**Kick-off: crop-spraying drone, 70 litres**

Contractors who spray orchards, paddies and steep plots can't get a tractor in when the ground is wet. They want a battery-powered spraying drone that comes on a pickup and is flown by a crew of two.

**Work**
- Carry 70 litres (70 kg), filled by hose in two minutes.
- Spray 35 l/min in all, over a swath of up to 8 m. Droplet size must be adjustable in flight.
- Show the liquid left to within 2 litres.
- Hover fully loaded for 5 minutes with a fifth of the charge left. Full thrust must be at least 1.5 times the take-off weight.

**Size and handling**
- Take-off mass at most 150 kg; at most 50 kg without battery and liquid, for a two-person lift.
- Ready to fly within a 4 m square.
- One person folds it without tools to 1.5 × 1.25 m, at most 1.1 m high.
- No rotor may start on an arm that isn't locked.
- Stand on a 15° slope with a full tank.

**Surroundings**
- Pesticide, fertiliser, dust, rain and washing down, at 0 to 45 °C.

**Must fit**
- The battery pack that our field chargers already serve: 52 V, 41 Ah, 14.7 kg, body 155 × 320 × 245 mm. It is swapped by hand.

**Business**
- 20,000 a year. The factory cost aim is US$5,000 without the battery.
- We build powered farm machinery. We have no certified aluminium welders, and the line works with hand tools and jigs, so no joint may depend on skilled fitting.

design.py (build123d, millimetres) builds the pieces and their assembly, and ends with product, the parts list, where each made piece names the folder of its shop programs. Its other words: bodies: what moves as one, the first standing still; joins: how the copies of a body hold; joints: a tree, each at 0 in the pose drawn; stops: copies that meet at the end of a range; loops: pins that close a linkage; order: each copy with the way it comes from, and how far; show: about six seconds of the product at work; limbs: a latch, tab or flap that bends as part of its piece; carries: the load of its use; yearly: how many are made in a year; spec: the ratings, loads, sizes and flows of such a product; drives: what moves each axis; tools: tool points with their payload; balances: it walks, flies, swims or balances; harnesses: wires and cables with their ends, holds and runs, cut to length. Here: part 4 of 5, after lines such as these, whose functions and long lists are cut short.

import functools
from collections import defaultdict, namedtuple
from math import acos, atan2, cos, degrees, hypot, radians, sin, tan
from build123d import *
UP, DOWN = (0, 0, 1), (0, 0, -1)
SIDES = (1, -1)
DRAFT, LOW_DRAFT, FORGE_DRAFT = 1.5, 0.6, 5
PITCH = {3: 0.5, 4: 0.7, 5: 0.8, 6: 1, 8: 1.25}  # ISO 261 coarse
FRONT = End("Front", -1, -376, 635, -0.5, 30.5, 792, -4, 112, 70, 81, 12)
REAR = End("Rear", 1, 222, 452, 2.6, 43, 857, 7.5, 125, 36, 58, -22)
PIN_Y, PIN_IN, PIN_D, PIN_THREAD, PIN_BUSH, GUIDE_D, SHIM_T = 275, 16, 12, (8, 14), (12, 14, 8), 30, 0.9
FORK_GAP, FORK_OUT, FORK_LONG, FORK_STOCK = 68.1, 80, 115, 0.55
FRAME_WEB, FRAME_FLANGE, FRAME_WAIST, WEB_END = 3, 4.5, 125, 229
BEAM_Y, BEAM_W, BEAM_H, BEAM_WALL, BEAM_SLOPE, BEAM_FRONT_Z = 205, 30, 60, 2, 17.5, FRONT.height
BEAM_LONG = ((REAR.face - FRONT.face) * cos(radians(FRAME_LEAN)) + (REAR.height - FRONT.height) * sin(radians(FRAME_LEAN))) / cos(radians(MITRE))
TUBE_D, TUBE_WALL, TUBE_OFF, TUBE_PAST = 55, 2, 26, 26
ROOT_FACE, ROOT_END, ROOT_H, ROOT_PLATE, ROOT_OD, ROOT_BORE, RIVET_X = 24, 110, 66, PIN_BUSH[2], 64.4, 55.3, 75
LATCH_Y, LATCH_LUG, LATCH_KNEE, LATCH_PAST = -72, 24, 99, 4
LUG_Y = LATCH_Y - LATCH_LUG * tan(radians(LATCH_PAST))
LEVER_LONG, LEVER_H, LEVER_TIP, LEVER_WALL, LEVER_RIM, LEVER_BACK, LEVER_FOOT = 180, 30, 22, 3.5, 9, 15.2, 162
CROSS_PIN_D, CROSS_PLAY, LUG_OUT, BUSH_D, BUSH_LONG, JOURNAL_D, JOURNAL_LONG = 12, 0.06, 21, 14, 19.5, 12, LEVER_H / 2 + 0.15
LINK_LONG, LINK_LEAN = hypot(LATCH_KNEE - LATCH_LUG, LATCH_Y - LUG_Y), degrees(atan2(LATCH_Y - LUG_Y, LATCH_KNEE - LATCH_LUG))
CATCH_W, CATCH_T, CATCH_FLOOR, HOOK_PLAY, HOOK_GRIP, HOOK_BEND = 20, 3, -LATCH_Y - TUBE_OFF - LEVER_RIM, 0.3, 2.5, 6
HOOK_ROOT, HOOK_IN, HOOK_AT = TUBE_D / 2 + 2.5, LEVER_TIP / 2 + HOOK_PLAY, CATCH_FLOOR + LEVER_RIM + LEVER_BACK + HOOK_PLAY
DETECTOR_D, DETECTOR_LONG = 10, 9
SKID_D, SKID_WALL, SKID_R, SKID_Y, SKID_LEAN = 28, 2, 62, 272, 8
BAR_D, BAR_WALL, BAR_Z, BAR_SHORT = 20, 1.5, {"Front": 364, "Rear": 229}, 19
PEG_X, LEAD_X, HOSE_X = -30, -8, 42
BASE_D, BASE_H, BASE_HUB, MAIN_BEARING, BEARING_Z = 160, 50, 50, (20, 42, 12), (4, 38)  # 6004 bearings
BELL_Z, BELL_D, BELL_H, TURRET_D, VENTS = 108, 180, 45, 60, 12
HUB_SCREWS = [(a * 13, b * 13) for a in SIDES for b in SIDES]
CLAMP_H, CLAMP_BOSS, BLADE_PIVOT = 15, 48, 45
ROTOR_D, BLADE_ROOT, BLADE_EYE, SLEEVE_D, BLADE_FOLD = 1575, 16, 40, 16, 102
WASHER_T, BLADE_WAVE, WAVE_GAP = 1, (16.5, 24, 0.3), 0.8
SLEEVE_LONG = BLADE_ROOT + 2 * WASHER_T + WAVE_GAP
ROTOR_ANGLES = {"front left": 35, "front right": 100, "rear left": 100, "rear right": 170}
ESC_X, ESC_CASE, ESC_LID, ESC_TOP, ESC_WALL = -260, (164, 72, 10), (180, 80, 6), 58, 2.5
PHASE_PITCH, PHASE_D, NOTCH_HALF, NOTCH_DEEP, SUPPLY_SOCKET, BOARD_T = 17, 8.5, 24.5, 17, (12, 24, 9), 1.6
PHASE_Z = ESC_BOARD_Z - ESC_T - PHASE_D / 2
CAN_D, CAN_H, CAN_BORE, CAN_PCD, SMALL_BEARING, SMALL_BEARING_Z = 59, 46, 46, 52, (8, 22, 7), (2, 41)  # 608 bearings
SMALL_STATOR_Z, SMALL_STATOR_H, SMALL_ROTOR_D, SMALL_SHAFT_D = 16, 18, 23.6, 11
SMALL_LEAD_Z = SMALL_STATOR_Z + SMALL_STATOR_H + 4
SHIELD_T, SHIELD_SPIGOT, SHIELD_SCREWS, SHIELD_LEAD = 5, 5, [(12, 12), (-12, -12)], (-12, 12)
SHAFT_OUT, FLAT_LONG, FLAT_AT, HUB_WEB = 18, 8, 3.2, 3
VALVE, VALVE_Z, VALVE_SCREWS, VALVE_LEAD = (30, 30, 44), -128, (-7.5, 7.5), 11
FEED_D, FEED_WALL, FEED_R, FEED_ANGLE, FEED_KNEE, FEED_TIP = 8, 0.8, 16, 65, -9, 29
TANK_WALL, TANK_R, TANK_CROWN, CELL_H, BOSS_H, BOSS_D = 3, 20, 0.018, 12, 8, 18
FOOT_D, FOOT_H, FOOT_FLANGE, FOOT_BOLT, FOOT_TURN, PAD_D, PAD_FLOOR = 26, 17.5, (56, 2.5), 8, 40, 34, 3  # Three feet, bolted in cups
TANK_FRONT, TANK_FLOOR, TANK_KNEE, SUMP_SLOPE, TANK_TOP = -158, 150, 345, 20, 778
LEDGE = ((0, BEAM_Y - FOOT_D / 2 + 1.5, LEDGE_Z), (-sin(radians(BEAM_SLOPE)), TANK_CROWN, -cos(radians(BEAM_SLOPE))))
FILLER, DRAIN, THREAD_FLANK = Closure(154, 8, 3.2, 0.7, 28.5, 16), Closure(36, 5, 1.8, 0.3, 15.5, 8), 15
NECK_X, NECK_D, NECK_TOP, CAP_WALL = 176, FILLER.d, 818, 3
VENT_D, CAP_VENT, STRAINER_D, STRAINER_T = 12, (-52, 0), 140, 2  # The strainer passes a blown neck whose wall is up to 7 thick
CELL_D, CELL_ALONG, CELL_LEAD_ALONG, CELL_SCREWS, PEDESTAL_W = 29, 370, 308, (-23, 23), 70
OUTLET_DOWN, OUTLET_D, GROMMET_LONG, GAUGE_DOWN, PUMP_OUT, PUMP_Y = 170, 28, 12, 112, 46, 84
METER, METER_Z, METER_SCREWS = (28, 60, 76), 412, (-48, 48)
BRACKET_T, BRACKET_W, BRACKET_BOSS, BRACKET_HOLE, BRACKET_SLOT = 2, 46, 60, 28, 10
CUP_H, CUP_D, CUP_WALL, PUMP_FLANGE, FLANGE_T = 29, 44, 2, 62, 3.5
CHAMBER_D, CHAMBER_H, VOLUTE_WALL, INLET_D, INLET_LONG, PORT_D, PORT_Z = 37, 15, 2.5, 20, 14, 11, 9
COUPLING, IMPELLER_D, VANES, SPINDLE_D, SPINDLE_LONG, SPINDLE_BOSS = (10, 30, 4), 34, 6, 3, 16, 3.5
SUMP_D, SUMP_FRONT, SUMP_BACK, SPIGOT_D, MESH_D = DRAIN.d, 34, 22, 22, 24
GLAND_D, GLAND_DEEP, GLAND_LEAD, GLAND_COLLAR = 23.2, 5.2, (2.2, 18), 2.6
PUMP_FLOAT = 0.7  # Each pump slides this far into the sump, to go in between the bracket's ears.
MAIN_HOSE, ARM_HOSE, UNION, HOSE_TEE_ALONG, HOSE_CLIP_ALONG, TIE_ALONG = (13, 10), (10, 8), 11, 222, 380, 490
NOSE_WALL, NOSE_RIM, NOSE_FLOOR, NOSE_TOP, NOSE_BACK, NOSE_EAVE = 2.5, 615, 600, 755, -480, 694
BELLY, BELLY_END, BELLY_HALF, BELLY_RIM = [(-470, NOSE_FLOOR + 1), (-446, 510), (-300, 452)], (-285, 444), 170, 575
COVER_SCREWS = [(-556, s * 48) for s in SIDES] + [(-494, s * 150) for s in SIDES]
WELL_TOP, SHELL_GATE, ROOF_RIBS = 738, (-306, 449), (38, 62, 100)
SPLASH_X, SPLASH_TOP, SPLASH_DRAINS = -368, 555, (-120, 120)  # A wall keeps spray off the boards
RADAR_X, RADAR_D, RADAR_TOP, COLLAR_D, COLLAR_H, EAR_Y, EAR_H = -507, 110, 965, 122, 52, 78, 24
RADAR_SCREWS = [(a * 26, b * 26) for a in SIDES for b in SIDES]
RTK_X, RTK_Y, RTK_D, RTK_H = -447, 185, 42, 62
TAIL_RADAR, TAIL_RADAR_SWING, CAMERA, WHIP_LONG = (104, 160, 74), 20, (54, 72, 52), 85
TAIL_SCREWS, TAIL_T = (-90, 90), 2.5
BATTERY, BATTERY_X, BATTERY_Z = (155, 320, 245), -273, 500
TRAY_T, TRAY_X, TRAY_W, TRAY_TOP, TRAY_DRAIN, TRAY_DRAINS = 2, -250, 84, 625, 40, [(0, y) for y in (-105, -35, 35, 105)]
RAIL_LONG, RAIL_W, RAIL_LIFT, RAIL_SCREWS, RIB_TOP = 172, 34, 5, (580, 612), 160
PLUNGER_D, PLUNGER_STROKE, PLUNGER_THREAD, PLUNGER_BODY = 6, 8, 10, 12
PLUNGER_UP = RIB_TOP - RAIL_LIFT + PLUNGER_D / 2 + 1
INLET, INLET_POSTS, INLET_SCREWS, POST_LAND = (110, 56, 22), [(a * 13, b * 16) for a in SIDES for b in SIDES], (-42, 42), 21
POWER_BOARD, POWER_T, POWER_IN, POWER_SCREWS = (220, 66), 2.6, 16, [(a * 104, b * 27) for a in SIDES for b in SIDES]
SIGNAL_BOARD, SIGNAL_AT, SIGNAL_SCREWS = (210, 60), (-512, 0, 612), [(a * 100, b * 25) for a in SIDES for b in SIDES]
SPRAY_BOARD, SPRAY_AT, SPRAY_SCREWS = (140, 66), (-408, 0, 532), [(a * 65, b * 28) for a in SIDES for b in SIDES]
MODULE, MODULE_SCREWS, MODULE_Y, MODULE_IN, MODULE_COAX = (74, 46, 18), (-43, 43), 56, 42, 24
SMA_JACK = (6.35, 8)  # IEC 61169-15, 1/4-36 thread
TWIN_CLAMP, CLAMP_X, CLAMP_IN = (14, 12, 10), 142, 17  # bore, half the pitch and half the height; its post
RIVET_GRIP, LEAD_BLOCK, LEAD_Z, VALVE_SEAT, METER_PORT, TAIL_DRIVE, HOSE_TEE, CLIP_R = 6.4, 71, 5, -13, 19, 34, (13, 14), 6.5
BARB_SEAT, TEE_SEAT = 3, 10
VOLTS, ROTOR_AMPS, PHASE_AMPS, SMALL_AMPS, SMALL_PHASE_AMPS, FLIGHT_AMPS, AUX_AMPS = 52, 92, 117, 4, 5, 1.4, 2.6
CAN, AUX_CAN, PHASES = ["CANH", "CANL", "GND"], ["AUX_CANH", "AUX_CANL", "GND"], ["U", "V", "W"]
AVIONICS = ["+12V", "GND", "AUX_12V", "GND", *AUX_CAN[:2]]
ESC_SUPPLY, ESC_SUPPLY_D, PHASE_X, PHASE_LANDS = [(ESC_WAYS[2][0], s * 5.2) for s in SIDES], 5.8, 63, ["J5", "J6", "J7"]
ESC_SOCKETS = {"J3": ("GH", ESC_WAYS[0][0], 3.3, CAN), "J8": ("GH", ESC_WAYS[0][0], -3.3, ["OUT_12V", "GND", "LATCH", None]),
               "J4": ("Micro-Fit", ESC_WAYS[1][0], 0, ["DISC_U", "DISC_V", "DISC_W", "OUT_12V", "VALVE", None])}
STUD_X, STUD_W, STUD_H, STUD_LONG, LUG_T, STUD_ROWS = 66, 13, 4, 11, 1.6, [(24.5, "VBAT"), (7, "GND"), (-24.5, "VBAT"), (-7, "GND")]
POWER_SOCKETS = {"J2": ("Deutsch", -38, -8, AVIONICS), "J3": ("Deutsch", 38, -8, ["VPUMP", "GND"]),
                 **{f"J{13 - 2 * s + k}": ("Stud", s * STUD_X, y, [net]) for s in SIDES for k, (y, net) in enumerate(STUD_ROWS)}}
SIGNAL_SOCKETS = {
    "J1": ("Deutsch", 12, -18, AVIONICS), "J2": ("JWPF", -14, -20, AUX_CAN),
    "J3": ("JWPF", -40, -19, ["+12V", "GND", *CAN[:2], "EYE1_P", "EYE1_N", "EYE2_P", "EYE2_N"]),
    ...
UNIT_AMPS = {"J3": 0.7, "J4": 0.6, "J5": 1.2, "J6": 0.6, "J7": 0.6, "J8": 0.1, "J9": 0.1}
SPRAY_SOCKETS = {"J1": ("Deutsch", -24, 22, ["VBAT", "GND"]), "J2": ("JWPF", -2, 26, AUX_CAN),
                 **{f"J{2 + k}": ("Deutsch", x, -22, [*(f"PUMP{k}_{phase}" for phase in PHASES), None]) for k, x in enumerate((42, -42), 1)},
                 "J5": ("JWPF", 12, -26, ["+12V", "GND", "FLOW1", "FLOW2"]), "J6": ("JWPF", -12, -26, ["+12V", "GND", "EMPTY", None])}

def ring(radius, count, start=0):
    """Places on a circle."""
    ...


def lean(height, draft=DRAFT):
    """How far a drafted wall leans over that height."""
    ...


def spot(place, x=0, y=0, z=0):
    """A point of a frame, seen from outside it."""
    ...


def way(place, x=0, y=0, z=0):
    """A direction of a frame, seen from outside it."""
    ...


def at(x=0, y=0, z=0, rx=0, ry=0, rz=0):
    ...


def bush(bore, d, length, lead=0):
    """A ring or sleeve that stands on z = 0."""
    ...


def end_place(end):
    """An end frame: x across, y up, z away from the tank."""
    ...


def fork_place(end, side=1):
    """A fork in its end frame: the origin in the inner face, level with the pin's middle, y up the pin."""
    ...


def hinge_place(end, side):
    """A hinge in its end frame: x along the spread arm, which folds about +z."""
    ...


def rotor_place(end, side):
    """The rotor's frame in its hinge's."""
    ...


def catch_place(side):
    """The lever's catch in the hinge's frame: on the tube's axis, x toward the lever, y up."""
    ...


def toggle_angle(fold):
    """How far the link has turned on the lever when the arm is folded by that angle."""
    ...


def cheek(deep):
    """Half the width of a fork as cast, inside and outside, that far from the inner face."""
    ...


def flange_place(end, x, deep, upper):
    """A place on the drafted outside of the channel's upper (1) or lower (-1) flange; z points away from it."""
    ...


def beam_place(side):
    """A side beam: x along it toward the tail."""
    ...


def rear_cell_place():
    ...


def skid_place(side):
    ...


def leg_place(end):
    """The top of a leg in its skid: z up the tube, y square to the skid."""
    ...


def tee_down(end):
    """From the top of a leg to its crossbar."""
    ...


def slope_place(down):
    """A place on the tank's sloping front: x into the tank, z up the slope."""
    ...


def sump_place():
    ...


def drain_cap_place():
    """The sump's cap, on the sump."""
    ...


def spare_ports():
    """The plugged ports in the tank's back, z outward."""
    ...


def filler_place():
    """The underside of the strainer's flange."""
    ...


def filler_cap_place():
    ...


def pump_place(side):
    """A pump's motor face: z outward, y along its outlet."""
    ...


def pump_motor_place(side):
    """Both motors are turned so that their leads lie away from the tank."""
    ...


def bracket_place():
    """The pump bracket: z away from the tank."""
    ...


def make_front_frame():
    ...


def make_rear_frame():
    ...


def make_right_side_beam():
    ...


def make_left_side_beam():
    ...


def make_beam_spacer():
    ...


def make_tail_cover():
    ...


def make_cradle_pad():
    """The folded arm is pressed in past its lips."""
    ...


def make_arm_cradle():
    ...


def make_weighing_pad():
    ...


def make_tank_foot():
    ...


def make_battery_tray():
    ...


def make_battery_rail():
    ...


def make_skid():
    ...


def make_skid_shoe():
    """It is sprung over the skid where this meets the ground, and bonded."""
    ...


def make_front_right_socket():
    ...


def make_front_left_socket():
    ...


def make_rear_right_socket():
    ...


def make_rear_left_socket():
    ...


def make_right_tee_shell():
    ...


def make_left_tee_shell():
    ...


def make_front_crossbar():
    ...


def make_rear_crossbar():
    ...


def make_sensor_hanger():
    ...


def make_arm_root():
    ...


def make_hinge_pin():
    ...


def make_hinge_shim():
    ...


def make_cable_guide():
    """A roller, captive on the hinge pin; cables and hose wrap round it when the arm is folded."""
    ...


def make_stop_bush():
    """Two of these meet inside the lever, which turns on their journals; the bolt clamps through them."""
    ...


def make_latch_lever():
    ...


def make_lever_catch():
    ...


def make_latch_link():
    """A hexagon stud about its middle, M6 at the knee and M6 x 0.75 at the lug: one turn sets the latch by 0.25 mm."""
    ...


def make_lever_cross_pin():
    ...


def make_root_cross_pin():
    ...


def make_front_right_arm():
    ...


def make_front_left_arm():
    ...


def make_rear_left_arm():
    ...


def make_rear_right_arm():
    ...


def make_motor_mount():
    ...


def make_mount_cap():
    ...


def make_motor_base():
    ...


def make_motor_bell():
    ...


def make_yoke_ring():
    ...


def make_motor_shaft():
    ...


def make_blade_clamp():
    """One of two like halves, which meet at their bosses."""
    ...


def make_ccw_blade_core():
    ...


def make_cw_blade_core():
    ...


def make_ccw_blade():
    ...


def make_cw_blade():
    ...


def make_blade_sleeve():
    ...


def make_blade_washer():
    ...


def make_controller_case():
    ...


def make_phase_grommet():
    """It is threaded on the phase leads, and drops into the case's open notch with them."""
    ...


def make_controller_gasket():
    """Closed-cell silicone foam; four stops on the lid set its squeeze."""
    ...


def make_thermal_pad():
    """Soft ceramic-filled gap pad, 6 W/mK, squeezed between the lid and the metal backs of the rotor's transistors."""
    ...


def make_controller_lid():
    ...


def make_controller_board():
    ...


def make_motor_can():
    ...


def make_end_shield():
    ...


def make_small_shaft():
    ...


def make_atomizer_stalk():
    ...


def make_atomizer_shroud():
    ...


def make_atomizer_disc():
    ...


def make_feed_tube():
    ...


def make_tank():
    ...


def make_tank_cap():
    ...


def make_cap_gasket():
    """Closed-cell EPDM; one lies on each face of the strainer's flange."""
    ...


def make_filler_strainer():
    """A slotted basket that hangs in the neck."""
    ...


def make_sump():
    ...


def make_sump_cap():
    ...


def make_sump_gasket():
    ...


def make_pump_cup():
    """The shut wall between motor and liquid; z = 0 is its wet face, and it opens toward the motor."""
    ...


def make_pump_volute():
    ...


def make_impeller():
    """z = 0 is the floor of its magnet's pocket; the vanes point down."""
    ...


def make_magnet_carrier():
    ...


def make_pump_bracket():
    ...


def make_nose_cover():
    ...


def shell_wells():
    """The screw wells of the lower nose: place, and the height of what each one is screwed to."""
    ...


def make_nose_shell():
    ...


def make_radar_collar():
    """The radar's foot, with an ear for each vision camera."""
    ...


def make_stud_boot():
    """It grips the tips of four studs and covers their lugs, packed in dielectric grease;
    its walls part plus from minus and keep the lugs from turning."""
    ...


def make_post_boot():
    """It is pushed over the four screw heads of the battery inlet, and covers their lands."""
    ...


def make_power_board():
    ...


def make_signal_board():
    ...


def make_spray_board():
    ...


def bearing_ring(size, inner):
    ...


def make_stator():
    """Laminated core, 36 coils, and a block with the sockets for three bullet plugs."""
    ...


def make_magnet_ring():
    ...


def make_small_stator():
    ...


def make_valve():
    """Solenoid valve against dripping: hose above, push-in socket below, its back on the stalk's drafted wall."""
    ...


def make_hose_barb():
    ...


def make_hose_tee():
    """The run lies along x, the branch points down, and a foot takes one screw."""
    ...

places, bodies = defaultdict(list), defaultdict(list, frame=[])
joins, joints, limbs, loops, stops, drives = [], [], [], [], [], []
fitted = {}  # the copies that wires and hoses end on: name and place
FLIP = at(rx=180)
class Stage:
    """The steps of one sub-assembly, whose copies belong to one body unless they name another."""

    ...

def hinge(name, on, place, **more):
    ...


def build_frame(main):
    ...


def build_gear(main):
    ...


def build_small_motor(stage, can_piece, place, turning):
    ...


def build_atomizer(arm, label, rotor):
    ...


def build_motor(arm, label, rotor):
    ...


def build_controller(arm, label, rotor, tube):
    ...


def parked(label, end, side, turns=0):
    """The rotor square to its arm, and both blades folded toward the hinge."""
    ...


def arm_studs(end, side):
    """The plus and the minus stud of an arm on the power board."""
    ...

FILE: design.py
def build_arm(main, end, side):
    label = f"{end.name.lower()} {'right' if side * end.out > 0 else 'left'}"
    pivot = end_place(end) * hinge_place(end, side)
    rotor, upright = pivot * rotor_place(end, side), at(rx=90 - side * 90)
    arm, lever_body, link_body = Stage(label + " arm", label + " arm"), label + " lever", label + " link"
    root = arm.put("Arm root", pivot)
    tube = arm.put(label.capitalize() + " arm", rotor, (1, 0, 0), 100, glue=root)
    fitted[label, "root"], fitted[label, "tube"] = (root, pivot), (tube, rotor)
    for turn in (0, 180):
        arm.put("Rivet", pivot * at(RIVET_X, -TUBE_OFF, rx=turn) * at(z=ROOT_OD / 2 - lean(RIVET_X - ROOT_FACE - 4, LOW_DRAFT)))
        arm.put("Hinge bush", pivot * at(rx=turn) * at(z=ROOT_H / 2 - PIN_BUSH[2]), press=root)
    lug, knee, post_at = pivot * at(LATCH_LUG, LUG_Y, rz=LINK_LEAN), pivot * at(LATCH_KNEE, LATCH_Y, rz=LINK_LEAN), pivot * at(0, LATCH_Y)
    arm.put("Root cross pin", lug, travel=60, body=link_body)
    latch = Stage(label + " latch", link_body)
    lever = latch.put("Latch lever", post_at, body=lever_body)
    latch.put("Lever cross pin", knee)
    stud = Stage(label + " stud", link_body)
    stud.put("Latch link", lug * at(LINK_LONG / 2, ry=90))
    stud.put("Jam nut", knee * at(-CROSS_PIN_D / 2, ry=-90), DOWN, 18)
    latch.take(stud, way(lug, -1), 15, way(pivot, y=1) * 30)
    arm.take(latch, way(lug, 1), 15, way(pivot, y=-1) * 60)
    keeper = Stage(label + " catch", arm.body)
    catch = keeper.put("Lever catch", collar := pivot * catch_place(side), glue=tube)
    fitted[label, "detector"] = keeper.put("Arm detector", place := collar * at(CATCH_FLOOR - 0.3, ry=90), glue=catch), place
    arm.take(keeper, way(pivot, 1), end.reach)
    build_motor(arm, label, rotor)
    build_atomizer(arm, label, rotor)
    build_controller(arm, label, rotor, tube)
    arm.put("Cable guide", pivot, (-1, 0, 0), body="frame")
    for turn in (0, 180):
        arm.put("Hinge shim", pivot * at(rx=turn) * at(z=FORK_GAP / 2 - SHIM_T - 0.05))
        stop = arm.put("Stop bush", post_at * at(rx=turn) * at(z=-BUSH_LONG - JOURNAL_LONG), DOWN, body="frame")
    main.take(arm, way(end_place(end) * fork_place(end, side), side), 120)
    main.put("Hinge pin", pivot * upright * at(z=FORK_OUT / 2), travel=FORK_OUT + 20)
    main.put("Pin washer", pivot * upright * at(z=-FORK_OUT / 2, rx=180))
    main.put("Nut M8", pivot * upright * at(z=-FORK_OUT / 2 - 2, rx=180), travel=16)
    main.bolt("M8x90", post_at * upright, 2 * cheek(spot(hinge_place(end, side), y=LATCH_Y).Z - 7)[1])
    for ref in arm_studs(end, side):
        main.put("Nut M6", fitted["stud", ref][1] * at(z=STUD_H + LUG_T), travel=62)
    first, behind, rest = parked(label, end, side) | {label + " hook": HOOK_BEND}, label.replace("front", "rear"), fitted["pad", end, side * end.out][0]
    if end is FRONT:  # The rear arm folds first, under this one.
        first |= parked(behind, REAR, -side) | {behind + " hook": HOOK_BEND, behind + " link": toggle_angle(REAR.fold)}
    limbs.append({"name": label + " hook", "of": catch, "box": [[HOOK_ROOT, LEVER_TIP / 2 - HOOK_GRIP - 0.25, -CATCH_W], [HOOK_AT + 20, HOOK_IN + 10, CATCH_W]],
                  "at": spot(collar, HOOK_ROOT, HOOK_IN + CATCH_T / 2), "axis": way(collar, z=1), "range": [0, HOOK_BEND]})
    # The latch holds the spread arm and the cradle the folded one. The link turns one way only, from shut through dead centre to folded;
    # at dead centre the hinge springs a tenth of a degree.
    hinge(label + " fold", "frame", pivot, moves=arm.body, range=[-0.1, end.fold], holds_by=[rest, tube])
    hinge(lever_body, "frame", post_at * FLIP, holds_by=[catch, lever])
    hinge(link_body, lever_body, knee * FLIP, range=[0, toggle_angle(end.fold)], after=first, holds_by=[rest, tube])
    loops.append({"between": [link_body, arm.body], "at": lug.position, "axis": way(lug, z=1)})
    stops.extend({"joint": link_body, "at": angle, "between": pair} for angle, pair in ((0, [lever, catch]), (toggle_angle(end.fold), [tube, rest])))
    stops.extend({"joint": label + " fold", "at": angle, "between": pair} for angle, pair in ((0, [root, stop]), (end.fold, [tube, rest])))
    return label


def build_blades(main, label, hand):
    turning = label + " rotor"
    hub = fitted[label, "tube"][1] * at(z=BELL_Z + BELL_H + CLAMP_H, rz=ROTOR_ANGLES[label])
    pair = Stage(label + " propeller", turning)
    pair.put("Blade clamp", hub * at(z=-CLAMP_H))
    pivots = [hub * at(rz=turn) * at(BLADE_PIVOT) for turn in (0, 180)]
    for k, pivot in enumerate(pivots, 1):
        eye = pivot * at(z=WAVE_GAP / 2)
        pair.put("Blade sleeve", pivot * at(z=-SLEEVE_LONG / 2))
        pair.put("Wave washer", pivot * at(z=-SLEEVE_LONG / 2))
        pair.put("Blade washer", eye * at(z=-BLADE_ROOT / 2 - WASHER_T))
        shots, piece = Stage(f"{label} blade {k}", f"{label} blade {k}"), "CCW blade" if hand > 0 else "CW blade"
        name = shots.put(piece, eye, overmould=shots.put(piece + " core", eye))
        pair.take(shots, way(eye, z=1), 40)
        washer = pair.put("Blade washer", eye * at(z=BLADE_ROOT / 2))
        hinge(f"{label} blade {k}", turning, pivot, range=[-BLADE_FOLD, BLADE_FOLD], holds_by=[washer, name])
    pair.put("Blade clamp", hub * at(z=CLAMP_H, rx=180), DOWN)
    for pivot in pivots:
        pair.bolt("M8x40", pivot, 2 * CLAMP_H)
    main.take(pair, way(hub, z=1), 40)
    main.screws("M5x40", hub, HUB_SCREWS, CLAMP_H, turning)

def build_electronics(main):
    middle = end_place(FRONT) * at(y=FRONT.mid)
    fitted["inlet"] = main.put("Battery inlet", middle, DOWN), middle
    main.screws("M5x14", middle, [(x, 0) for x in INLET_SCREWS], FRAME_WEB)
    power = Stage("power board")
    fitted["power"] = power.put("Power board", board := middle * at(z=POWER_IN)), board
    for ref, (series, x, y, _) in POWER_SOCKETS.items():
        if series == "Stud":
            fitted["stud", ref] = power.put("Stud terminal", place := board * at(x, y, POWER_T), press=fitted["power"][0]), place
    main.take(power, way(board, z=1), 80)
    main.screws("M3x8", board, POWER_SCREWS, POWER_T)
    main.put("Post boot", board * at(z=POWER_T), travel=80, press=main.screws("M6x12", board, INLET_POSTS, POWER_T)[0])
    for piece, side in (("Flight module", 1), ("Radio module", -1)):
        fitted["clamp", -side] = main.put("Twin clamp", place := middle * at(side * CLAMP_X, 0, CLAMP_IN + TWIN_CLAMP[2]), travel=80), place
        main.screws("M4x30", place, z=TWIN_CLAMP[2])
        fitted[piece] = main.put(piece, place := end_place(FRONT) * flange_place(FRONT, side * MODULE_Y, MODULE_IN, 1)), place
        main.screws("M3x8", place, [(x, 0) for x in MODULE_SCREWS], 3)
    fitted["tray"] = main.put("Battery tray", place := at(TRAY_X, 0, BATTERY_Z - TRAY_T), travel=200), place
    for side in SIDES:
        rail = at(TRAY_X, side * (BEAM_Y - BEAM_W / 2 - TRAY_T), BATTERY_Z + RAIL_LIFT, rz=90 + side * 90)
        fitted["rail", side] = main.put("Battery rail", rail, (0, 1, 0)), rail
        main.screws("M4x12", rail * at(y=3, rx=-90), [(0, BATTERY_Z + RAIL_LIFT - z) for z in RAIL_SCREWS])
    shell = Stage("lower nose")
    fitted["shell"] = shell.put("Nose shell", at()), at()
    for piece, centre, screws in (("Signal board", SIGNAL_AT, SIGNAL_SCREWS), ("Spray board", SPRAY_AT, SPRAY_SCREWS)):
        fitted[piece] = shell.put(piece, place := at(*centre, rz=90), travel=220), place
        shell.screws("2.9x9.5", place, screws, BOARD_T)
    main.take(shell, DOWN, 60, (-350, 0, 0))
    for well in shell_wells()[4:]:
        main.screws("M4x8", at(*well), z=-NOSE_WALL, below=True)


def build_nose_cover(main):
    for side in SIDES:
        main.put("Stud boot", fitted["power"][1] * at(side * STUD_X, 0, POWER_T, rz=90 - side * 90), travel=62, press=fitted["stud", f"J{13 - 2 * side}"][0])
    cover, top = Stage("upper nose"), Stage("radar mast")
    cover.put("Nose cover", at())
    foot = at(RADAR_X, 0, NOSE_TOP)
    top.put("Radar collar", foot)
    for side in SIDES:
        for stage, piece, place in ((cover, "RTK antenna", at(RTK_X, side * RTK_Y, NOSE_TOP)), (top, "Vision camera", foot * at(0, side * EAR_Y, EAR_H))):
            fitted[piece, side] = stage.put(piece, place), place
            stage.put("Panel nut", place * at(z=-NOSE_WALL, rx=180), travel=25)
    cover.take(top, UP, 30)
    fitted["nose radar"] = cover.put("Nose radar", place := foot * at(z=COLLAR_H)), place
    cover.screws("M4x60", foot, RADAR_SCREWS, -NOSE_WALL, below=True)
    main.take(cover, UP, 150)
    main.screws("3.5x13", at(), COVER_SCREWS, WELL_TOP - NOSE_WALL, below=True)
    tail = end_place(REAR) * at(z=REAR.depth)
    main.put("Tail cover", tail)
    main.screws("M4x10", tail, [(x, REAR.mid) for x in TAIL_SCREWS], TAIL_T)


def build_pump(unit, side):
    label, place = f"{'right' if side > 0 else 'left'} pump", pump_motor_place(side)
    pump, wet, wheel = Stage(label + " unit"), pump_place(side) * at(z=-CUP_H, rz=90), label + " impeller"
    motor, shaft = build_small_motor(pump, "Pump can", place, label)
    carrier = pump.put("Magnet carrier", place, DOWN, body=label)
    pump.screws("M4x10", place, z=-SHAFT_OUT - HUB_WEB, body=label, below=True, glue=shaft)
    pump.put("Driving magnet", place * at(z=-SHAFT_OUT - HUB_WEB - 1, rx=180), body=label, glue=carrier)
    pump.put("Pump cup", wet, DOWN)
    pump.put("Spindle", wet * FLIP)
    pump.put("Thrust washer", wet * at(z=-SPINDLE_BOSS, rx=180))
    runner = Stage(wheel, label)
    impeller = runner.put("Impeller", back := wet * at(z=-COUPLING[2] - 0.7))
    runner.put("Driven magnet", back, glue=impeller)
    pump.take(runner, way(place, z=-1), 30)
    pump.put("Pump seal", wet * at(z=-0.575), DOWN)
    volute = pump.put("Pump volute", wet, DOWN)
    pump.screws("M3x40", wet, ring(CAN_PCD / 2, 4, 45), -FLANGE_T, below=True)
    fitted[label, "barb"] = pump.put("Hose barb", port := wet * at(PUMP_FLANGE / 2 - 1, 0, -PORT_Z, ry=90), weld=volute), port
    pump.put("Inlet seal", wet * at(z=-CHAMBER_H - VOLUTE_WALL - (GLAND_COLLAR + PUMP_FLOAT + GLAND_DEEP) / 2), DOWN)
    unit.take(pump, (0, side, 0), 30)
    drives.append({"joint": label, "by": motor, "rated": 0.18, "peak": 0.3, "speed": 72000})


def build_tank(main):
    stage, unit = Stage("spray tank"), Stage("pump set")
    tank = stage.put("Tank", at())
    fitted["tank"] = tank, at()
    cups = {key: (beam_place(key) * at(CELL_ALONG, 0, BEAM_H / 2) if key else rear_cell_place()) * at(z=CELL_H + PAD_FLOOR) for key in (1, -1, 0)}
    for key, cup in cups.items():  # The side feet lean with the shoulder's draft.
        foot = cup * at(z=abs(key) * TANK_CROWN * (BEAM_Y - LEDGE[0][1]), rx=key * degrees(TANK_CROWN), rz=FOOT_TURN * key)
        stage.put("Tank foot", foot, DOWN, 12, weld=tank)
    meter, gauge = at(TANK_FRONT - BOSS_H, 0, METER_Z), slope_place(GAUGE_DOWN) * at(ry=-90)
    seats = [bracket_place() * at(0, s * BRACKET_BOSS, -BOSS_H) for s in SIDES] + [meter * at(BOSS_H, 0, z, ry=-90) for z in METER_SCREWS] + [gauge]
    for seat in seats:
        stage.put("Weld boss", seat, weld=tank)
    grommet = stage.put("Tank grommet", slope_place(OUTLET_DOWN) * at(ry=90), DOWN, press=tank)
    for port in spare_ports():
        stage.put("Tank plug", port, press=tank)
    stage.put("Pump bracket", bracket_place())
    stage.screws("M5x8", bracket_place(), [(0, s * BRACKET_BOSS) for s in SIDES], BRACKET_T)
    sump = unit.put("Sump", sump_place())
    for side in SIDES:
        build_pump(unit, side)
    mouth = sump_place() * at(-SUMP_FRONT, ry=-90)
    mesh = unit.put("Sump strainer", mouth * at(z=-SUMP_FRONT - SUMP_BACK + 3), travel=70)
    unit.screw_on("Sump cap", sump_place() * drain_cap_place(), DRAIN, unit.put("Sump gasket", mouth, press=mesh))
    stage.take(unit, way(sump_place(), -1), 50)
    joins.append([sump, grommet, "press"])
    for side in SIDES:
        stage.screws("M4x8", pump_motor_place(side), SHIELD_SCREWS, CAN_H + SHIELD_T + BRACKET_T)
    fitted["meter"] = stage.put("Flow meter", meter, (-1, 0, 0)), meter
    stage.screws("M5x10", meter * at(-4, ry=-90), [(z, 0) for z in METER_SCREWS])
    fitted["gauge"] = stage.put("Level gauge", gauge := gauge * at(z=BOSS_H)), gauge
    stage.screws("M5x10", gauge, z=4)
    sieve = Stage("filler sieve")
    basket = sieve.put("Filler strainer", filler_place())
    sieve.put("Cap gasket", filler_place() * FLIP, travel=70, press=basket)
    gasket = sieve.put("Cap gasket", filler_place() * at(z=STRAINER_T), press=basket)
    stage.take(sieve, UP, 80)
    cap = stage.screw_on("Tank cap", filler_cap_place(), FILLER, gasket)
    stage.put("Vent valve", filler_cap_place() * at(*CAP_VENT, CAP_WALL), body="tank cap", press=cap)
    for key, cup in cups.items():
        main.put("Weighing pad", cup * at(rz=FOOT_TURN * key))
        main.screws("M5x10", cup)
    main.take(stage, way(beam_place(0), z=1), FOOT_H - 2, (0, 0, 650))
    for key, cup in cups.items():
        main.bolt("M5x45", cup * at(rz=FOOT_TURN * key) * at(z=FOOT_BOLT, ry=90), PAD_D)


def build_battery(main):
    """The pack slides down its rails onto the inlet; a plunger on the right rail springs in over its rib."""
    seat, lock = fitted["rail", 1][1] * at(z=PLUNGER_UP, rx=90), "battery latch"
    plunger = [main.copy("Plunger body", seat), main.copy("Plunger pin", seat, lock)]
    main.step(plunger, way(seat, z=1), 22)
    main.put("Panel nut", seat * at(z=-3, rx=180), travel=17)
    pack = main.put("Battery", place := at(BATTERY_X, 0, BATTERY_Z), travel=320, body="battery")
    main.steps[-1]["aside"] = {plunger[1]: way(seat, z=1) * PLUNGER_STROKE}
    hinge(lock, "frame", seat, type="slide", range=[0, PLUNGER_STROKE], holds_by=plunger)
    hinge("battery", "frame", place, type="slide", range=[0, 320], comes_out=True, after={lock: PLUNGER_STROKE}, holds_by="hand")
    stops.append({"joint": "battery", "at": 0, "between": [pack, fitted["tray"][0]]})


main = Stage("drone")
build_frame(main)
build_gear(main)
build_electronics(main)
ARMS = {build_arm(main, end, side): (end, side) for end in (FRONT, REAR) for side in (-1, 1)}
build_tank(main)
build_nose_cover(main)
build_battery(main)
for arm_label, (_, arm_side) in ARMS.items():
    # Front right and rear left turn clockwise: a canted rotor's thrust then yaws the body the same way as its drag does.
    build_blades(main, arm_label, arm_side)


# ---------------------------------------------------------------- wires and hoses
#
# VBAT, 52 V, 340 A in loaded hover, 400 A at rated torque, 790 A for seconds: battery (fuse and power switch inside; the switch
#   cuts all drives), inlet, power board. Each arm, 96 A: two studs, 2 x 16 mm2, a bullet plug, controller board. Its large bridge
#   drives the rotor by three AWG4 leads; its small bridge and a low-side switch drive atomizer and drip valve by the atomizer
#   lead. It reads the latch's detector, and won't start the rotor unless the lever is home.
# VPUMP, 52 V, 8 A behind a 10 A fuse: spray board, whose two bridges drive the pumps. It feeds and reads meter and gauge.
# +12V, 1.4 A from a converter of its own, with AUX_12V behind it through a diode: flight module, radio and the signal board's logic.
# AUX_12V, 2.6 A from the second converter: both radars and three cameras, each behind a resetting fuse on the signal board.
#   Controller and spray boards make their own 12 V and 3.3 V.
# +3V3, 0.1 A on the signal board: its logic and, behind a resetting fuse, the three load cells.
# The flight CAN bus joins flight module, radio and controllers. The signal board bridges it to a second bus, that of battery,
#   radars and spray board, so that no lead on the outside can short the first.

harnesses = []
HEAVY, THIN_CABLE, COAX = "16 mm2 silicone", 3, {"kind": "RG178 coax", "d": 1.8}
CORE_COLOURS = ["red", "black", "yellow", "green", "blue", "white", "brown", "grey", "orange", "violet"]
LIKE_PLUGS = "by a coloured sleeve; plugs of one size have one order of pins, so that a swap does no harm"
FREE_LENGTHS = {
    "Front right arm harness": [590, 115, 80, 69, 68, 170],
    "Front right phase U": [21, 97],
    "Front right phase V": [21, 96],
    "Front right phase W": [21, 97],
    "Front right detector lead": [355],
    "Front right atomizer tail": [110],
    "Front right atomizer lead": [270, 135, 215],
    "Front right hose": [1225],
    "Front left arm harness": [590, 115, 80, 69, 68, 170],
    "Front left phase U": [21, 97],
    "Front left phase V": [21, 96],
    "Front left phase W": [21, 97],
    "Front left detector lead": [355],
    "Front left atomizer tail": [110],
    "Front left atomizer lead": [270, 135, 215],
    "Front left hose": [1225],
    "Rear left arm harness": [745, 615, 115, 80, 69, 68, 170],
    "Rear left phase U": [21, 97],
    "Rear left phase V": [21, 96],
    "Rear left phase W": [21, 97],
    "Rear left detector lead": [420],
    "Rear left atomizer tail": [110],
    "Rear left atomizer lead": [270, 135, 215],
    "Rear left hose": [142, 1340],
    "Rear right arm harness": [745, 615, 115, 80, 69, 68, 170],
    "Rear right phase U": [21, 97],
    "Rear right phase V": [21, 96],
    "Rear right phase W": [21, 97],
    "Rear right detector lead": [420],
    "Rear right atomizer tail": [110],
    "Rear right atomizer lead": [270, 135, 215],
    "Rear right hose": [142, 1335],
    "Rear cell tail": [100],
    "Right side loom": [363, 320, 150, 125, 140, 150, 170, 130],
    "Left side loom": [363, 320, 115, 135, 305, 185, 140, 150, 175, 235],
    "Avionics supply": [120],
    "Pump supply": [105],
    "Spray bus": [210],
    "Flight module cable": [95],
    "Radio module cable": [95],
    "Nose radar cable": [245],
    "Pilot camera cable": [155, 195, 390],
    "Right vision cable": [200],
    "Right RTK coax": [310],
    "Left vision cable": [200],
    "Left RTK coax": [205],
    "Right pump lead": [280, 230, 105, 115],
    "Right pump hose": [164],
    "Right meter hose": [235],
    "Left pump lead": [260, 230, 105, 115],
    "Left pump hose": [164],
    "Left meter hose": [235],
    "Flow meter cable": [155, 105, 105],
    "Level gauge cable": [165, 245, 105, 105],
}


def lay(name, after, *runs, cover=None, **conductors):
    """A harness. A run lists points, and (key, end or hold); a bare key goes on from one that is there. The cover is on the first run."""
    entry, lengths = {"name": name, "after": after, "ends": {}, "holds": {}, "runs": [], **conductors}, iter(FREE_LENGTHS.get(name, ()))
    for run in runs:
        via = []
        for item in run:
            if isinstance(item, tuple) and isinstance(item[0], str):
                item, what = item
                entry["holds" if "along" in what else "ends"][item] = what
            via += [next(lengths, 0)] if via and isinstance(via[-1], str) else []
            via.append(item)
        entry["runs"].append({"via": via, "cover": cover} if cover and not entry["runs"] else via)
    harnesses.append(entry)


def socket(key, ref, **more):
    return {"board": fitted[key][0], "ref": ref, **more}


def end_on(key, point, out, by="lead", **more):
    name, place = fitted[key]
    return {"on": name, "by": by, "at": spot(place, *point), "out": way(place, *out), **more}


def inline(by, place, out, mate, body="frame"):
    """One of a pair of plugs in a lead; its housing goes on after threading."""
    return {"by": by, "at": place.position, "out": way(place, *out), "row": way(place, 1), "mates": mate, "body": body, "fitted_in_place": True}


def held(place, point, along=(1, 0, 0), **how):
    return {"at": spot(place, *point), "along": way(place, *along), **how}


def through(place, *points):
    return [spot(place, *point) for point in points]


def mirrored(side, *points):
    return [(x, side * y, z) for x, y, z in points]


def cable(nets, start="a", end="b", amps=0.1):
    cores = [[net, str(k), str(k), CORE_COLOURS[k - 1], amps if net.endswith(("12V", "GND")) else 0.02] for k, net in enumerate(nets, 1) if net]
    return {"kind": f"{len(cores)}x0.14 screened cable", "d": THIN_CABLE + len(cores) // 5, "from": start, "to": end, "cores": cores}


def signal_cable(ref, start="a", end="b"):
    return cable(SIGNAL_SOCKETS[ref][-1], start, end, UNIT_AMPS.get(ref, 0.1))


def signal_socket(ref, **more):
    """The way down into a socket of the signal board, and the socket."""
    _, x, y, _ = SIGNAL_SOCKETS[ref]
    return spot(fitted["Signal board"][1], x, y, 48), (ref, socket("Signal board", ref, keyed=LIKE_PLUGS, **more))


def hose(name, size, after, *run):
    lay(name, after, run, cables=[{"kind": f"white PU hose {size[0]}x{size[1]}", "d": size[0], "from": "a", "to": "b"}])


def wire_arm(number, label, end, side):
    rotor, pivot, (case, esc), board = fitted[label, "tube"][1], fitted[label, "root"][1], fitted[label, "case"], (label, "board")
    flank, title, pinned = side * end.out, label.capitalize(), f"Hinge pin-{number}"
    beam, fork, (clamp, clamp_at) = fitted["beam", flank][1], end_place(end) * fork_place(end, side), fitted["clamp", flank]
    trunk = [("fork", held(esc, (-110, 0, 0))), *through(pivot, (300, -TUBE_OFF, side * 6), (100, -TUBE_OFF - 8, side * 9), (ROOT_FACE, -TUBE_OFF - 8,
            side * 9))]
    clamped = ("clamp", held(clamp_at, (0, -end.out * TWIN_CLAMP[1], 0), by=clamp, after=pinned))
    if end is FRONT:
        runs = [[*trunk, *through(fork, (side * -30, 12, 40), (side * -70, 16, 48), (side * -105, 12, 36)), clamped]]
    else:  # The braid ends at a tie inside the side beam.
        runs = [[*trunk, spot(fork, side * -50, 10, 28), spot(beam, BEAM_LONG, 0, 5), ("beam", held(beam, (TIE_ALONG, 0, BEAM_H / 2 - 10.5),
                tie=fitted["beam", flank][0]))],
                ["beam", *through(beam, (CELL_ALONG, 0, 6), (150, -flank * 3, 2), (0, 0, 3)), spot(clamp_at, -flank * 42, -TWIN_CLAMP[1], -2), clamped]]
    over, (can, can_end) = signal_socket(f"J{10 + number}")
    lay(f"{title} arm harness", case, *runs,
        [("supply", end_on((label, "supply"), (0, 0, SUPPLY_SOCKET[2]), UP, "bullet", row=way(esc, y=1), pitch=2 * ESC_SUPPLY[0][1], amps=150, mm2=16)),
         *through(esc, (-22, 0, 18), (-48, 0, -6)), "fork"],
        [("command", socket(board, "J3")), *through(esc, (-68, -2, 26), (-80, 0, 6)), "fork"],
        *[["clamp", (pole, end_on(("stud", stud), (0, 0, STUD_H), (-flank, 0, 0), "ring M6", row=way(fitted["power"][1], z=1), after=pinned))]
          for pole, stud in zip(("VBAT", "GND"), arm_studs(end, side))],
        ["clamp", (-432, flank * 104, 660), over, (can, can_end | {"after": pinned})],
        wires=[[net, f"supply.{k + 1}", f"{net}.1", f"{HEAVY} {colour}", ROTOR_AMPS + SMALL_AMPS]
               for k, (net, colour) in enumerate((("VBAT", "red"), ("GND", "black")))],
        cables=[cable(CAN, "command", can)], cover="braid")
    for k, (phase, ref) in enumerate(zip(PHASES, PHASE_LANDS), -1):
        lay(f"{title} phase {phase}", f"@{label} controller",
            [("a", socket(board, ref, out=way(rotor, 1), after=fitted[board][0])),
             ("seal", held(esc, (ESC_CASE[0] / 2 + 2, -k * PHASE_PITCH, PHASE_Z), by=fitted[label, "grommet"][0])),
             ("b", end_on((label, "stator"), (-LEAD_BLOCK, -10 * k, LEAD_Z), (-1, 0, 0), "bullet", amps=200, mm2=25))],
            wires=[[phase, "a.1", "b.1", "AWG4 silicone black", PHASE_AMPS]])
    lay(f"{title} detector lead", case,
        [("a", socket(board, "J8", fitted_in_place=True)), *through(esc, (-68, 2, 26), (-84, 2, 12)), spot(pivot, 300, -TUBE_OFF - 15),
         spot(pivot, LEVER_FOOT + 24, -TUBE_OFF), ("b", end_on((label, "detector"), (0, 0, -DETECTOR_LONG), DOWN))],
        cables=[cable(ESC_SOCKETS["J8"][-1], amps=0.02)])
    nets = ESC_SOCKETS["J4"][-1]
    plugs = rotor * at(LEAD_X, 4, -85)  # The atomizer wears, and unplugs inside its stalk.
    lay(f"{title} atomizer tail", case,
        [("a", end_on(label + " disc", (*SHIELD_LEAD, SMALL_LEAD_Z), UP, pitch=0)), spot(rotor, *SHIELD_LEAD, -165),
         ("b", inline("MR30", plugs, DOWN, f"{title} atomizer lead.motor", label + " arm"))],
        wires=[[nets[k], f"a.{k + 1}", f"b.{k + 1}", "AWG20 silicone black", SMALL_PHASE_AMPS] for k in range(3)])
    lay(f"{title} atomizer lead", case,
        [("a", socket(board, "J4", fitted_in_place=True)), *through(esc, (-48, 1, 23), (-38, 14, 8), (0, 16, 2)), ("fork", held(rotor, (-75, 14, 0)))],
        ["fork", *through(rotor, (-30, 9, -2), (-11, 2, -16), (LEAD_X, 0, -34)),
         ("motor", inline("MR30", plugs, UP, f"{title} atomizer tail.b", label + " arm"))],
        ["fork", *through(rotor, (10, 14, 0), (HOSE_X - 5, 8, -16), (HOSE_X, 6.2, -34)),
         ("valve", end_on((label, "valve"), (0, VALVE_LEAD, VALVE[2] / 2), UP, "JST PH 2", row=way(rotor, 1), fitted_in_place=True))],
        wires=[[nets[k], f"a.{k + 1}", f"motor.{k + 1}", "AWG20 silicone black", SMALL_PHASE_AMPS] for k in range(3)]
        + [[nets[k + 3], f"a.{k + 4}", f"valve.{k + 1}", f"AWG24 silicone {CORE_COLOURS[k]}", 0.3] for k in range(2)], cover="sleeve")
    if end is FRONT:
        loop = mirrored(flank, (-225, 216, 534), (-275, 212, 516), (-312, 218, 535), (-330, 236, 595))
    else:
        loop = [("clip", held(fitted["clip", flank][1], (0, 0, 0), by=fitted["clip", flank][0])), *mirrored(flank, (8, 218, 460), (28, 220, 420),
                (66, 228, 400), (104, 238, 416), (134, 244, 446), (170, 246, 458), (205, 246, 454))]
    hose(f"{title} hose", ARM_HOSE, pinned, ("a", end_on(("hose tee", flank), ((TEE_SEAT + UNION) * end.out, 0, 0), (end.out, 0, 0), "fitting")), *loop,
         spot(fork, side * -33, -12 if end is FRONT else -2, 2),
         *through(pivot, (0, -TUBE_OFF, side * -12), (100, -TUBE_OFF, side * -14)), spot(esc, -40, -6, -19), *through(rotor, (-110, -8, -8),
                 (-10, -5, 12), (30, 0, 0), (HOSE_X, 0, -34)),
         ("b", end_on((label, "valve"), (0, 0, VALVE[2] / 2 + UNION), UP, "fitting")))


def module_lead(key):
    return end_on(key, (0, -MODULE[1] / 2 - 3, MODULE[2] / 2), (0, -1, 0), pitch=0)


def module_jack(key, side):
    return end_on(key, (-side * MODULE_COAX, -MODULE[1] / 2 - SMA_JACK[1], MODULE[2] / 2), (0, -1, 0), "SMA", keyed="by the length of its branch")


def cell_lead(key, toward):
    return end_on(("cell", key), (*ring(CELL_D / 2, 1, toward * 68 - 90)[0], CELL_H - 3.5), (toward, -0.3, 0), pitch=0)


def up_the_leg(end):
    """Ties on a crossbar and up the left leg."""
    (bar, place), (skid, leg) = fitted["bar", end], (fitted["skid", -1][0], skid_place(-1) * leg_place(end))
    outside = end.out * (SKID_D + THIN_CABLE) / 2
    on_bar = (0, (BAR_D + THIN_CABLE) / 2, -130) if end is FRONT else (-(BAR_D + THIN_CABLE) / 2, 0, -168)
    return [("bar", held(place, on_bar, UP, tie=bar)), spot(leg, outside, 26, 34 - tee_down(end)),
            ("leg", held(leg, (outside, 0, -90), UP, tie=skid)), spot(leg, 1.9 * outside, 8, -26)]


def wire_side(side):
    """The loom through a side beam: link antenna, side load cell, and rear load cell or tail radar."""
    beam, (cell, last) = fitted["beam", side][1], ("J31", "J33") if side > 0 else ("J32", "J6")
    window = spot(beam, BEAM_LONG, -side * 5, -10)
    if side > 0:
        plugs = at(243, 124, 443, rx=90)
        lay("Rear cell tail", "@lower nose", [("a", cell_lead(0, 1)), (243, 28, 478), (242, 50, 476), (240, 60, 460), (242, 76, 445),
                                              ("b", inline("M8 4", plugs, UP, "Right side loom.far"))], cables=[signal_cable(last)])
        far = [("far", inline("M8 4", plugs, DOWN, "Rear cell tail.b")), window, "rear"]
    else:
        far = [("far", end_on("tail radar", (0, 0, -TAIL_RADAR[1] / 2 - 24), DOWN)), *up_the_leg(REAR), (294, -186, 400), (282, -190, 440), window, "rear"]
    lay(f"{'Right' if side > 0 else 'Left'} side loom", "@lower nose",
        [("middle", held(beam, (250, 0, -14))), spot(beam, 0, side * 5, -10), *mirrored(side, (-425, 202, 618)),
         ("nose", held(at(), (-466, side * 150, 652), (-1, -side * 4, 2)))],
        [("rear", held(beam, (560, 0, -12))), "middle"], far,
        [("whip", end_on(("whip", side), (0, 0, -7), DOWN, "SMA")), *mirrored(side, (245, 178, 450)), window, "rear"],
        [("cell", cell_lead(side, -1)), *through(beam, (CELL_ALONG - 26, -9, 39), (CELL_LEAD_ALONG + 12, -4, 41), (CELL_LEAD_ALONG - 1, 0, 28),
                                                 (CELL_LEAD_ALONG - 18, side * 10, 4)), "middle"],
        *[["nose", *mirrored(side, (-486, 112, 676)), *signal_socket(ref, fitted_in_place=True)] for ref in (cell, last)],
        ["nose", (-484, side * 116, 680), (-506, MODULE_Y + side * (MODULE_COAX + 18), 690),
         ("radio", module_jack("Radio module", side) | {"fitted_in_place": True})],
        cables=[signal_cable(cell, "cell", cell), signal_cable(last, "far", last), COAX | {"from": "whip",
                "to": "radio"}], cover="tape")


def wire_nose():
    def to_board(name, ref, start, *points):
        lay(name, "@lower nose", [("a", start), *points, *signal_socket(ref)], cables=[signal_cable(ref, "a", ref)])

    lay("Avionics supply", "@lower nose", [("a", socket("power", "J2")), (-452, 36, 632), (-472, 22, 672), *signal_socket("J1")],
        wires=[[net, f"a.{k}", f"J1.{k}", f"AWG20 silicone {CORE_COLOURS[k - 1]}", (FLIGHT_AMPS, AUX_AMPS, 0.02)[(k - 1) // 2]]
               for k, net in enumerate(AVIONICS, 1)], cover="twisted")
    lay("Pump supply", "@lower nose", [("a", socket("power", "J3", keyed="the lead fits either way round")), (-452, -38, 624), (-458, -32, 602),
                                       (-444, -27, 588), ("b", socket("Spray board", "J1"))],
        wires=[["VPUMP>VBAT", "a.1", "b.1", "AWG18 silicone red", 2 * SMALL_AMPS], ["GND", "a.2", "b.2", "AWG18 silicone black", 2 * SMALL_AMPS]])
    to_board("Spray bus", "J2", socket("Spray board", "J2"), (-440, -4, 578), (-455, -6, 606), (-456, -8, 650), (-474, -10, 670))
    to_board("Flight module cable", "J3", module_lead("Flight module"), (-484, -46, 678))
    to_board("Radio module cable", "J4", module_lead("Radio module"), (-484, 46, 678))
    to_board("Nose radar cable", "J5", end_on("nose radar", (0, 0, 0), DOWN), (RADAR_X, 0, 750), (-560, 6, 700))
    to_board("Pilot camera cable", "J7", end_on("camera", (0, CAMERA[2] / 2 - 3, 0), (-1, 0.4, 0)), (-456, -30, 362), (-462, -85, 380), *up_the_leg(FRONT),
             (-473, -176, 606), (-484, -178, 630), (-512, -160, 660), (-534, -60, 684))
    for side, word in zip(SIDES, ("Right", "Left")):
        to_board(f"{word} vision cable", "J8" if side > 0 else "J9", end_on(("Vision camera", side), (0, 0, -10), DOWN),
                 *mirrored(side, (RADAR_X, EAR_Y, 745), (-520, 86, 710), (-532, 40, 696)))
        lay(f"{word} RTK coax", "@lower nose", [("a", end_on(("RTK antenna", side), (0, 0, -10), DOWN)), *mirrored(side, (-450, 172, 712),
                (-466, 125, 722)),
                                                (-508, side * (MODULE_COAX + 14) - MODULE_Y, 716),
                                                ("b", module_jack("Flight module", side))],
                                                cables=[COAX | {"from": "a", "to": "b"}])


def wire_tank():
    def into_belly(ref, d=THIN_CABLE, **more):
        """Under the battery and up to a socket of the spray board; it is taped to the splash wall, clear of the pack's way."""
        y, (x0, z0), (x1, z1) = SPRAY_SOCKETS[ref][1], BELLY[1], BELLY_END
        floor, aside = at(x0, 0, z0, ry=degrees(atan2(z0 - z1, x1 - x0))), 2 * y + y / abs(y) * 6
        return [(-215, aside, 476), ("floor", held(floor, (140, aside, NOSE_WALL + d / 2), (-1, 0, 0), by="tape", on=fitted["shell"][0])),
                (-352, aside, 486), ("wall", held(at(), (SPLASH_X + 0.9 + d / 2, aside, 535), UP, by="tape", on=fitted["shell"][0])),
                (-368, (y + aside) / 2, 556 + 6 * d), ("b", socket("Spray board", ref, keyed=LIKE_PLUGS, **more))]

    def taped(y, z, d):
        return "tape", held(at(), (TANK_FRONT + TANK_CROWN * abs(y) - d / 2, y, z), UP, by="tape", on=fitted["tank"][0])

    for side, word, ref in zip(SIDES, ("Right", "Left"), ("J3", "J4")):
        pump = f"{word.lower()} pump"
        lay(f"{word} pump lead", "@spray tank", [("a", end_on(pump, (*SHIELD_LEAD, SMALL_LEAD_Z), UP, pitch=0)), spot(fitted[pump][1], *SHIELD_LEAD, 62),
                                                 *mirrored(side, (-148, 160, 210), (-158, 120, 310)), taped(side * 105, 385, 6),
                                                 *into_belly(ref, 6, fitted_in_place=True)],
            wires=[[net, f"a.{k}", f"b.{k}", "AWG20 silicone black", SMALL_PHASE_AMPS] for k, net in enumerate(SPRAY_SOCKETS[ref][-1], 1) if net],
            cover="twisted")
        hose(f"{word} pump hose", MAIN_HOSE, "Flow meter-1", ("a", end_on((pump, "barb"), (0, 0, BARB_SEAT + UNION), UP, "fitting")), (-180, side * 36, 280),
             ("b", end_on("meter", (-METER[0] / 2, side * METER_PORT, -METER[2] / 2 - UNION), DOWN, "fitting")))
        hose(f"{word} meter hose", MAIN_HOSE, "@spray tank", ("a", end_on("meter", (-METER[0] / 2, side * (METER[1] / 2 + UNION), METER_PORT),
                (0, side, 0), "fitting")),
             *mirrored(side, (-186, 130, 428), (-196, 202, 455)), ("b", end_on(("hose tee", side), (0, 0, -TEE_SEAT - UNION), DOWN, "fitting")))
    lay("Flow meter cable", "@spray tank", [("a", end_on("meter", (-20, 16, METER[2] / 2), UP)), *into_belly("J5")],
        cables=[cable(SPRAY_SOCKETS["J5"][-1])])
    lay("Level gauge cable", "@spray tank", [("a", end_on("gauge", (15, 0, 5), (1, 0, 0))), (-158, -50, 325), taped(-56, 385, THIN_CABLE),
                                             (-166, -44, 455), *into_belly("J6")],
        cables=[cable(SPRAY_SOCKETS["J6"][-1])])


for arm_number, (arm_label, arm_is) in enumerate(ARMS.items(), 1):
    wire_arm(arm_number, arm_label, *arm_is)
wire_side(1)
wire_side(-1)
wire_nose()
wire_tank()


# ---------------------------------------------------------------- the product


def copies(piece, shape):
    return [place * shape for place in places[piece]]


def made(folder, material, finish, **more):
    return {"folder": folder, "material": material, "finish": finish, **more}


def bought(name, finish, material, grams, **more):
    return {"bought": name, "finish": finish, "material": material, "grams": grams, **more}


def standard(name):
    return {"bought": name, "material": "stainless steel 304"}


def thread(d, start, end, male=False, pitch=None):
    return {"male": male, "d": d, "pitch": pitch or PITCH[d], "from": start, "to": end}


def tapped(d, spots, mouth, bottom):
    return [thread(d, (x, y, mouth), (x, y, bottom)) for x, y in spots]


def rotors(turns):
    return {f"{label} rotor": side * 360 * turns for label, (_, side) in ARMS.items()}


def flows():
    """From the tank through sump and pumps to their hoses, and from each valve to its disc."""
    ways = [(spot(slope_place(OUTLET_DOWN), 6), spot(fitted[f"{flank} pump", "barb"][1], z=6)) for flank in ("left", "right")]
    tip = at(ry=FEED_ANGLE) * at(z=2 - FEED_TIP)
    ways += [(spot(valve, z=VALVE[2] / 2 + 6), spot(tube * tip)) for valve, tube in zip(places["Drip valve"], places["Feed tube"])]
    return [{"of": "water", "bar": 2, "in": start, "out": end, "bore": 5} for start, end in ways]


def show():
    spraying = {name: 7200 for name in [f"{label} disc" for label in ARMS] + ["left pump", "right pump"]}
    stowed = {name: angle for label, arm in ARMS.items() for name, angle in parked(label, *arm, 10).items()}
    return [{"move": rotors(1), "seconds": 0.6, "steady": True}, {"move": rotors(9) | spraying, "seconds": 3, "steady": True},
            *[{"move": {name: angle for name, angle in stowed.items() if word in name}, "seconds": 0.7} for word in ("rotor", "blade")],
            {"move": {label + " hook": HOOK_BEND for label in ARMS}, "seconds": 0.2},
            *[{"move": {f"{end.name.lower()} {flank} link": toggle_angle(end.fold) for flank in ("left", "right")}, "seconds": 1.1} for end in (REAR, FRONT)]]


if __name__ == "__main__":
    assembly = Compound(children=[
        *copies("Front frame", make_front_frame()),  # Front frame
        *copies("Rear frame", make_rear_frame()),  # Rear frame
        *copies("Right side beam", make_right_side_beam()),  # Right side beam
        *copies("Left side beam", make_left_side_beam()),  # Left side beam
        *copies("Beam spacer", make_beam_spacer()),  # Beam spacer
        *copies("Weighing pad", make_weighing_pad()),  # Weighing pad
        *copies("Tail cover", make_tail_cover()),  # Tail cover
        *copies("Arm cradle", make_arm_cradle()),  # Arm cradle
        *copies("Cradle pad", make_cradle_pad()),  # Cradle pad
        *copies("Battery tray", make_battery_tray()),  # Battery tray
        *copies("Battery rail", make_battery_rail()),  # Battery rail
        *copies("Skid", make_skid()),  # Skid
        *copies("Skid shoe", make_skid_shoe()),  # Skid shoe
        *copies("Front right socket", make_front_right_socket()),  # Front right socket
        *copies("Front left socket", make_front_left_socket()),  # Front left socket
        *copies("Rear right socket", make_rear_right_socket()),  # Rear right socket
        *copies("Rear left socket", make_rear_left_socket()),  # Rear left socket
        *copies("Right tee shell", make_right_tee_shell()),  # Right tee shell
        *copies("Left tee shell", make_left_tee_shell()),  # Left tee shell
        *copies("Front crossbar", make_front_crossbar()),  # Front crossbar
        *copies("Rear crossbar", make_rear_crossbar()),  # Rear crossbar
        *copies("Sensor hanger", make_sensor_hanger()),  # Sensor hanger
        *copies("Arm root", make_arm_root()),  # Arm root
        *copies("Hinge pin", make_hinge_pin()),  # Hinge pin
        *copies("Hinge shim", make_hinge_shim()),  # Hinge shim
        *copies("Cable guide", make_cable_guide()),  # Cable guide
        *copies("Stop bush", make_stop_bush()),  # Stop bush
        *copies("Latch lever", make_latch_lever()),  # Latch lever
        *copies("Lever catch", make_lever_catch()),  # Lever catch
        *copies("Latch link", make_latch_link()),  # Latch link
        *copies("Lever cross pin", make_lever_cross_pin()),  # Lever cross pin
        *copies("Root cross pin", make_root_cross_pin()),  # Root cross pin
        *copies("Front right arm", make_front_right_arm()),  # Front right arm
        *copies("Front left arm", make_front_left_arm()),  # Front left arm
        *copies("Rear right arm", make_rear_right_arm()),  # Rear right arm
        *copies("Rear left arm", make_rear_left_arm()),  # Rear left arm
        *copies("Motor mount", make_motor_mount()),  # Motor mount
        *copies("Mount cap", make_mount_cap()),  # Mount cap
        *copies("Motor base", make_motor_base()),  # Motor base
        *copies("Motor bell", make_motor_bell()),  # Motor bell
        *copies("Yoke ring", make_yoke_ring()),  # Yoke ring
        *copies("Motor shaft", make_motor_shaft()),  # Motor shaft

        *copies("Blade clamp", make_blade_clamp()),  # Blade clamp
        *copies("CCW blade", make_ccw_blade()),  # CCW blade
        *copies("CW blade", make_cw_blade()),  # CW blade
        *copies("CCW blade core", make_ccw_blade_core()),  # CCW blade core
        *copies("CW blade core", make_cw_blade_core()),  # CW blade core
        *copies("Blade sleeve", make_blade_sleeve()),  # Blade sleeve
        *copies("Blade washer", make_blade_washer()),  # Blade washer
        *copies("Controller case", make_controller_case()),  # Controller case
        *copies("Controller gasket", make_controller_gasket()),  # Controller gasket
        *copies("Phase grommet", make_phase_grommet()),  # Phase grommet
        *copies("Thermal pad", make_thermal_pad()),  # Thermal pad
        *copies("Controller lid", make_controller_lid()),  # Controller lid
        *copies("Controller board", make_controller_board()),  # Controller board
        *copies("Atomizer can", make_motor_can()),  # Atomizer can
        *copies("Pump can", make_motor_can()),  # Pump can
        *copies("End shield", make_end_shield()),  # End shield
        *copies("Small shaft", make_small_shaft()),  # Small shaft
        *copies("Atomizer stalk", make_atomizer_stalk()),  # Atomizer stalk
        *copies("Atomizer shroud", make_atomizer_shroud()),  # Atomizer shroud
        *copies("Atomizer disc", make_atomizer_disc()),  # Atomizer disc
        *copies("Feed tube", make_feed_tube()),  # Feed tube
        *copies("Tank", make_tank()),  # Tank
        *copies("Tank foot", make_tank_foot()),  # Tank foot
        *copies("Tank cap", make_tank_cap()),  # Tank cap
        *copies("Cap gasket", make_cap_gasket()),  # Cap gasket
        *copies("Filler strainer", make_filler_strainer()),  # Filler strainer
        *copies("Sump", make_sump()),  # Sump
        *copies("Sump cap", make_sump_cap()),  # Sump cap
        *copies("Sump gasket", make_sump_gasket()),  # Sump gasket
        *copies("Pump cup", make_pump_cup()),  # Pump cup
        *copies("Pump volute", make_pump_volute()),  # Pump volute
        *copies("Impeller", make_impeller()),  # Impeller
        *copies("Magnet carrier", make_magnet_carrier()),  # Magnet carrier
        *copies("Pump bracket", make_pump_bracket()),  # Pump bracket
        *copies("Nose cover", make_nose_cover()),  # Nose cover
        *copies("Nose shell", make_nose_shell()),  # Nose shell
        *copies("Radar collar", make_radar_collar()),  # Radar collar
        *copies("Stud boot", make_stud_boot()),  # Stud boot
        *copies("Post boot", make_post_boot()),  # Post boot
        *copies("Power board", make_power_board()),  # Power board
        *copies("Signal board", make_signal_board()),  # Signal board
        *copies("Spray board", make_spray_board()),  # Spray board
        *copies("Stator", make_stator()),  # Stator
        *copies("Magnet ring", make_magnet_ring()),  # Magnet ring
        *copies("Small stator", make_small_stator()),  # Small stator
        *copies("Small rotor magnet", bush(SMALL_SHAFT_D + 0.02, SMALL_ROTOR_D, SMALL_STATOR_H)),  # Small rotor magnet
        *copies("Driving magnet", bush(*COUPLING)),  # Driving magnet
        *copies("Driven magnet", bush(*COUPLING)),  # Driven magnet
        *copies("Bearing 6004 outer", bearing_ring(MAIN_BEARING, False)),  # Bearing 6004 outer
        *copies("Bearing 6004 inner", bearing_ring(MAIN_BEARING, True)),  # Bearing 6004 inner
        *copies("Bearing 608 outer", bearing_ring(SMALL_BEARING, False)),  # Bearing 608 outer
        *copies("Bearing 608 inner", bearing_ring(SMALL_BEARING, True)),  # Bearing 608 inner
        *copies("Drip valve", make_valve()),  # Drip valve
        *copies("Hose barb", make_hose_barb()),  # Hose barb
        *copies("Hose tee", make_hose_tee()),  # Hose tee
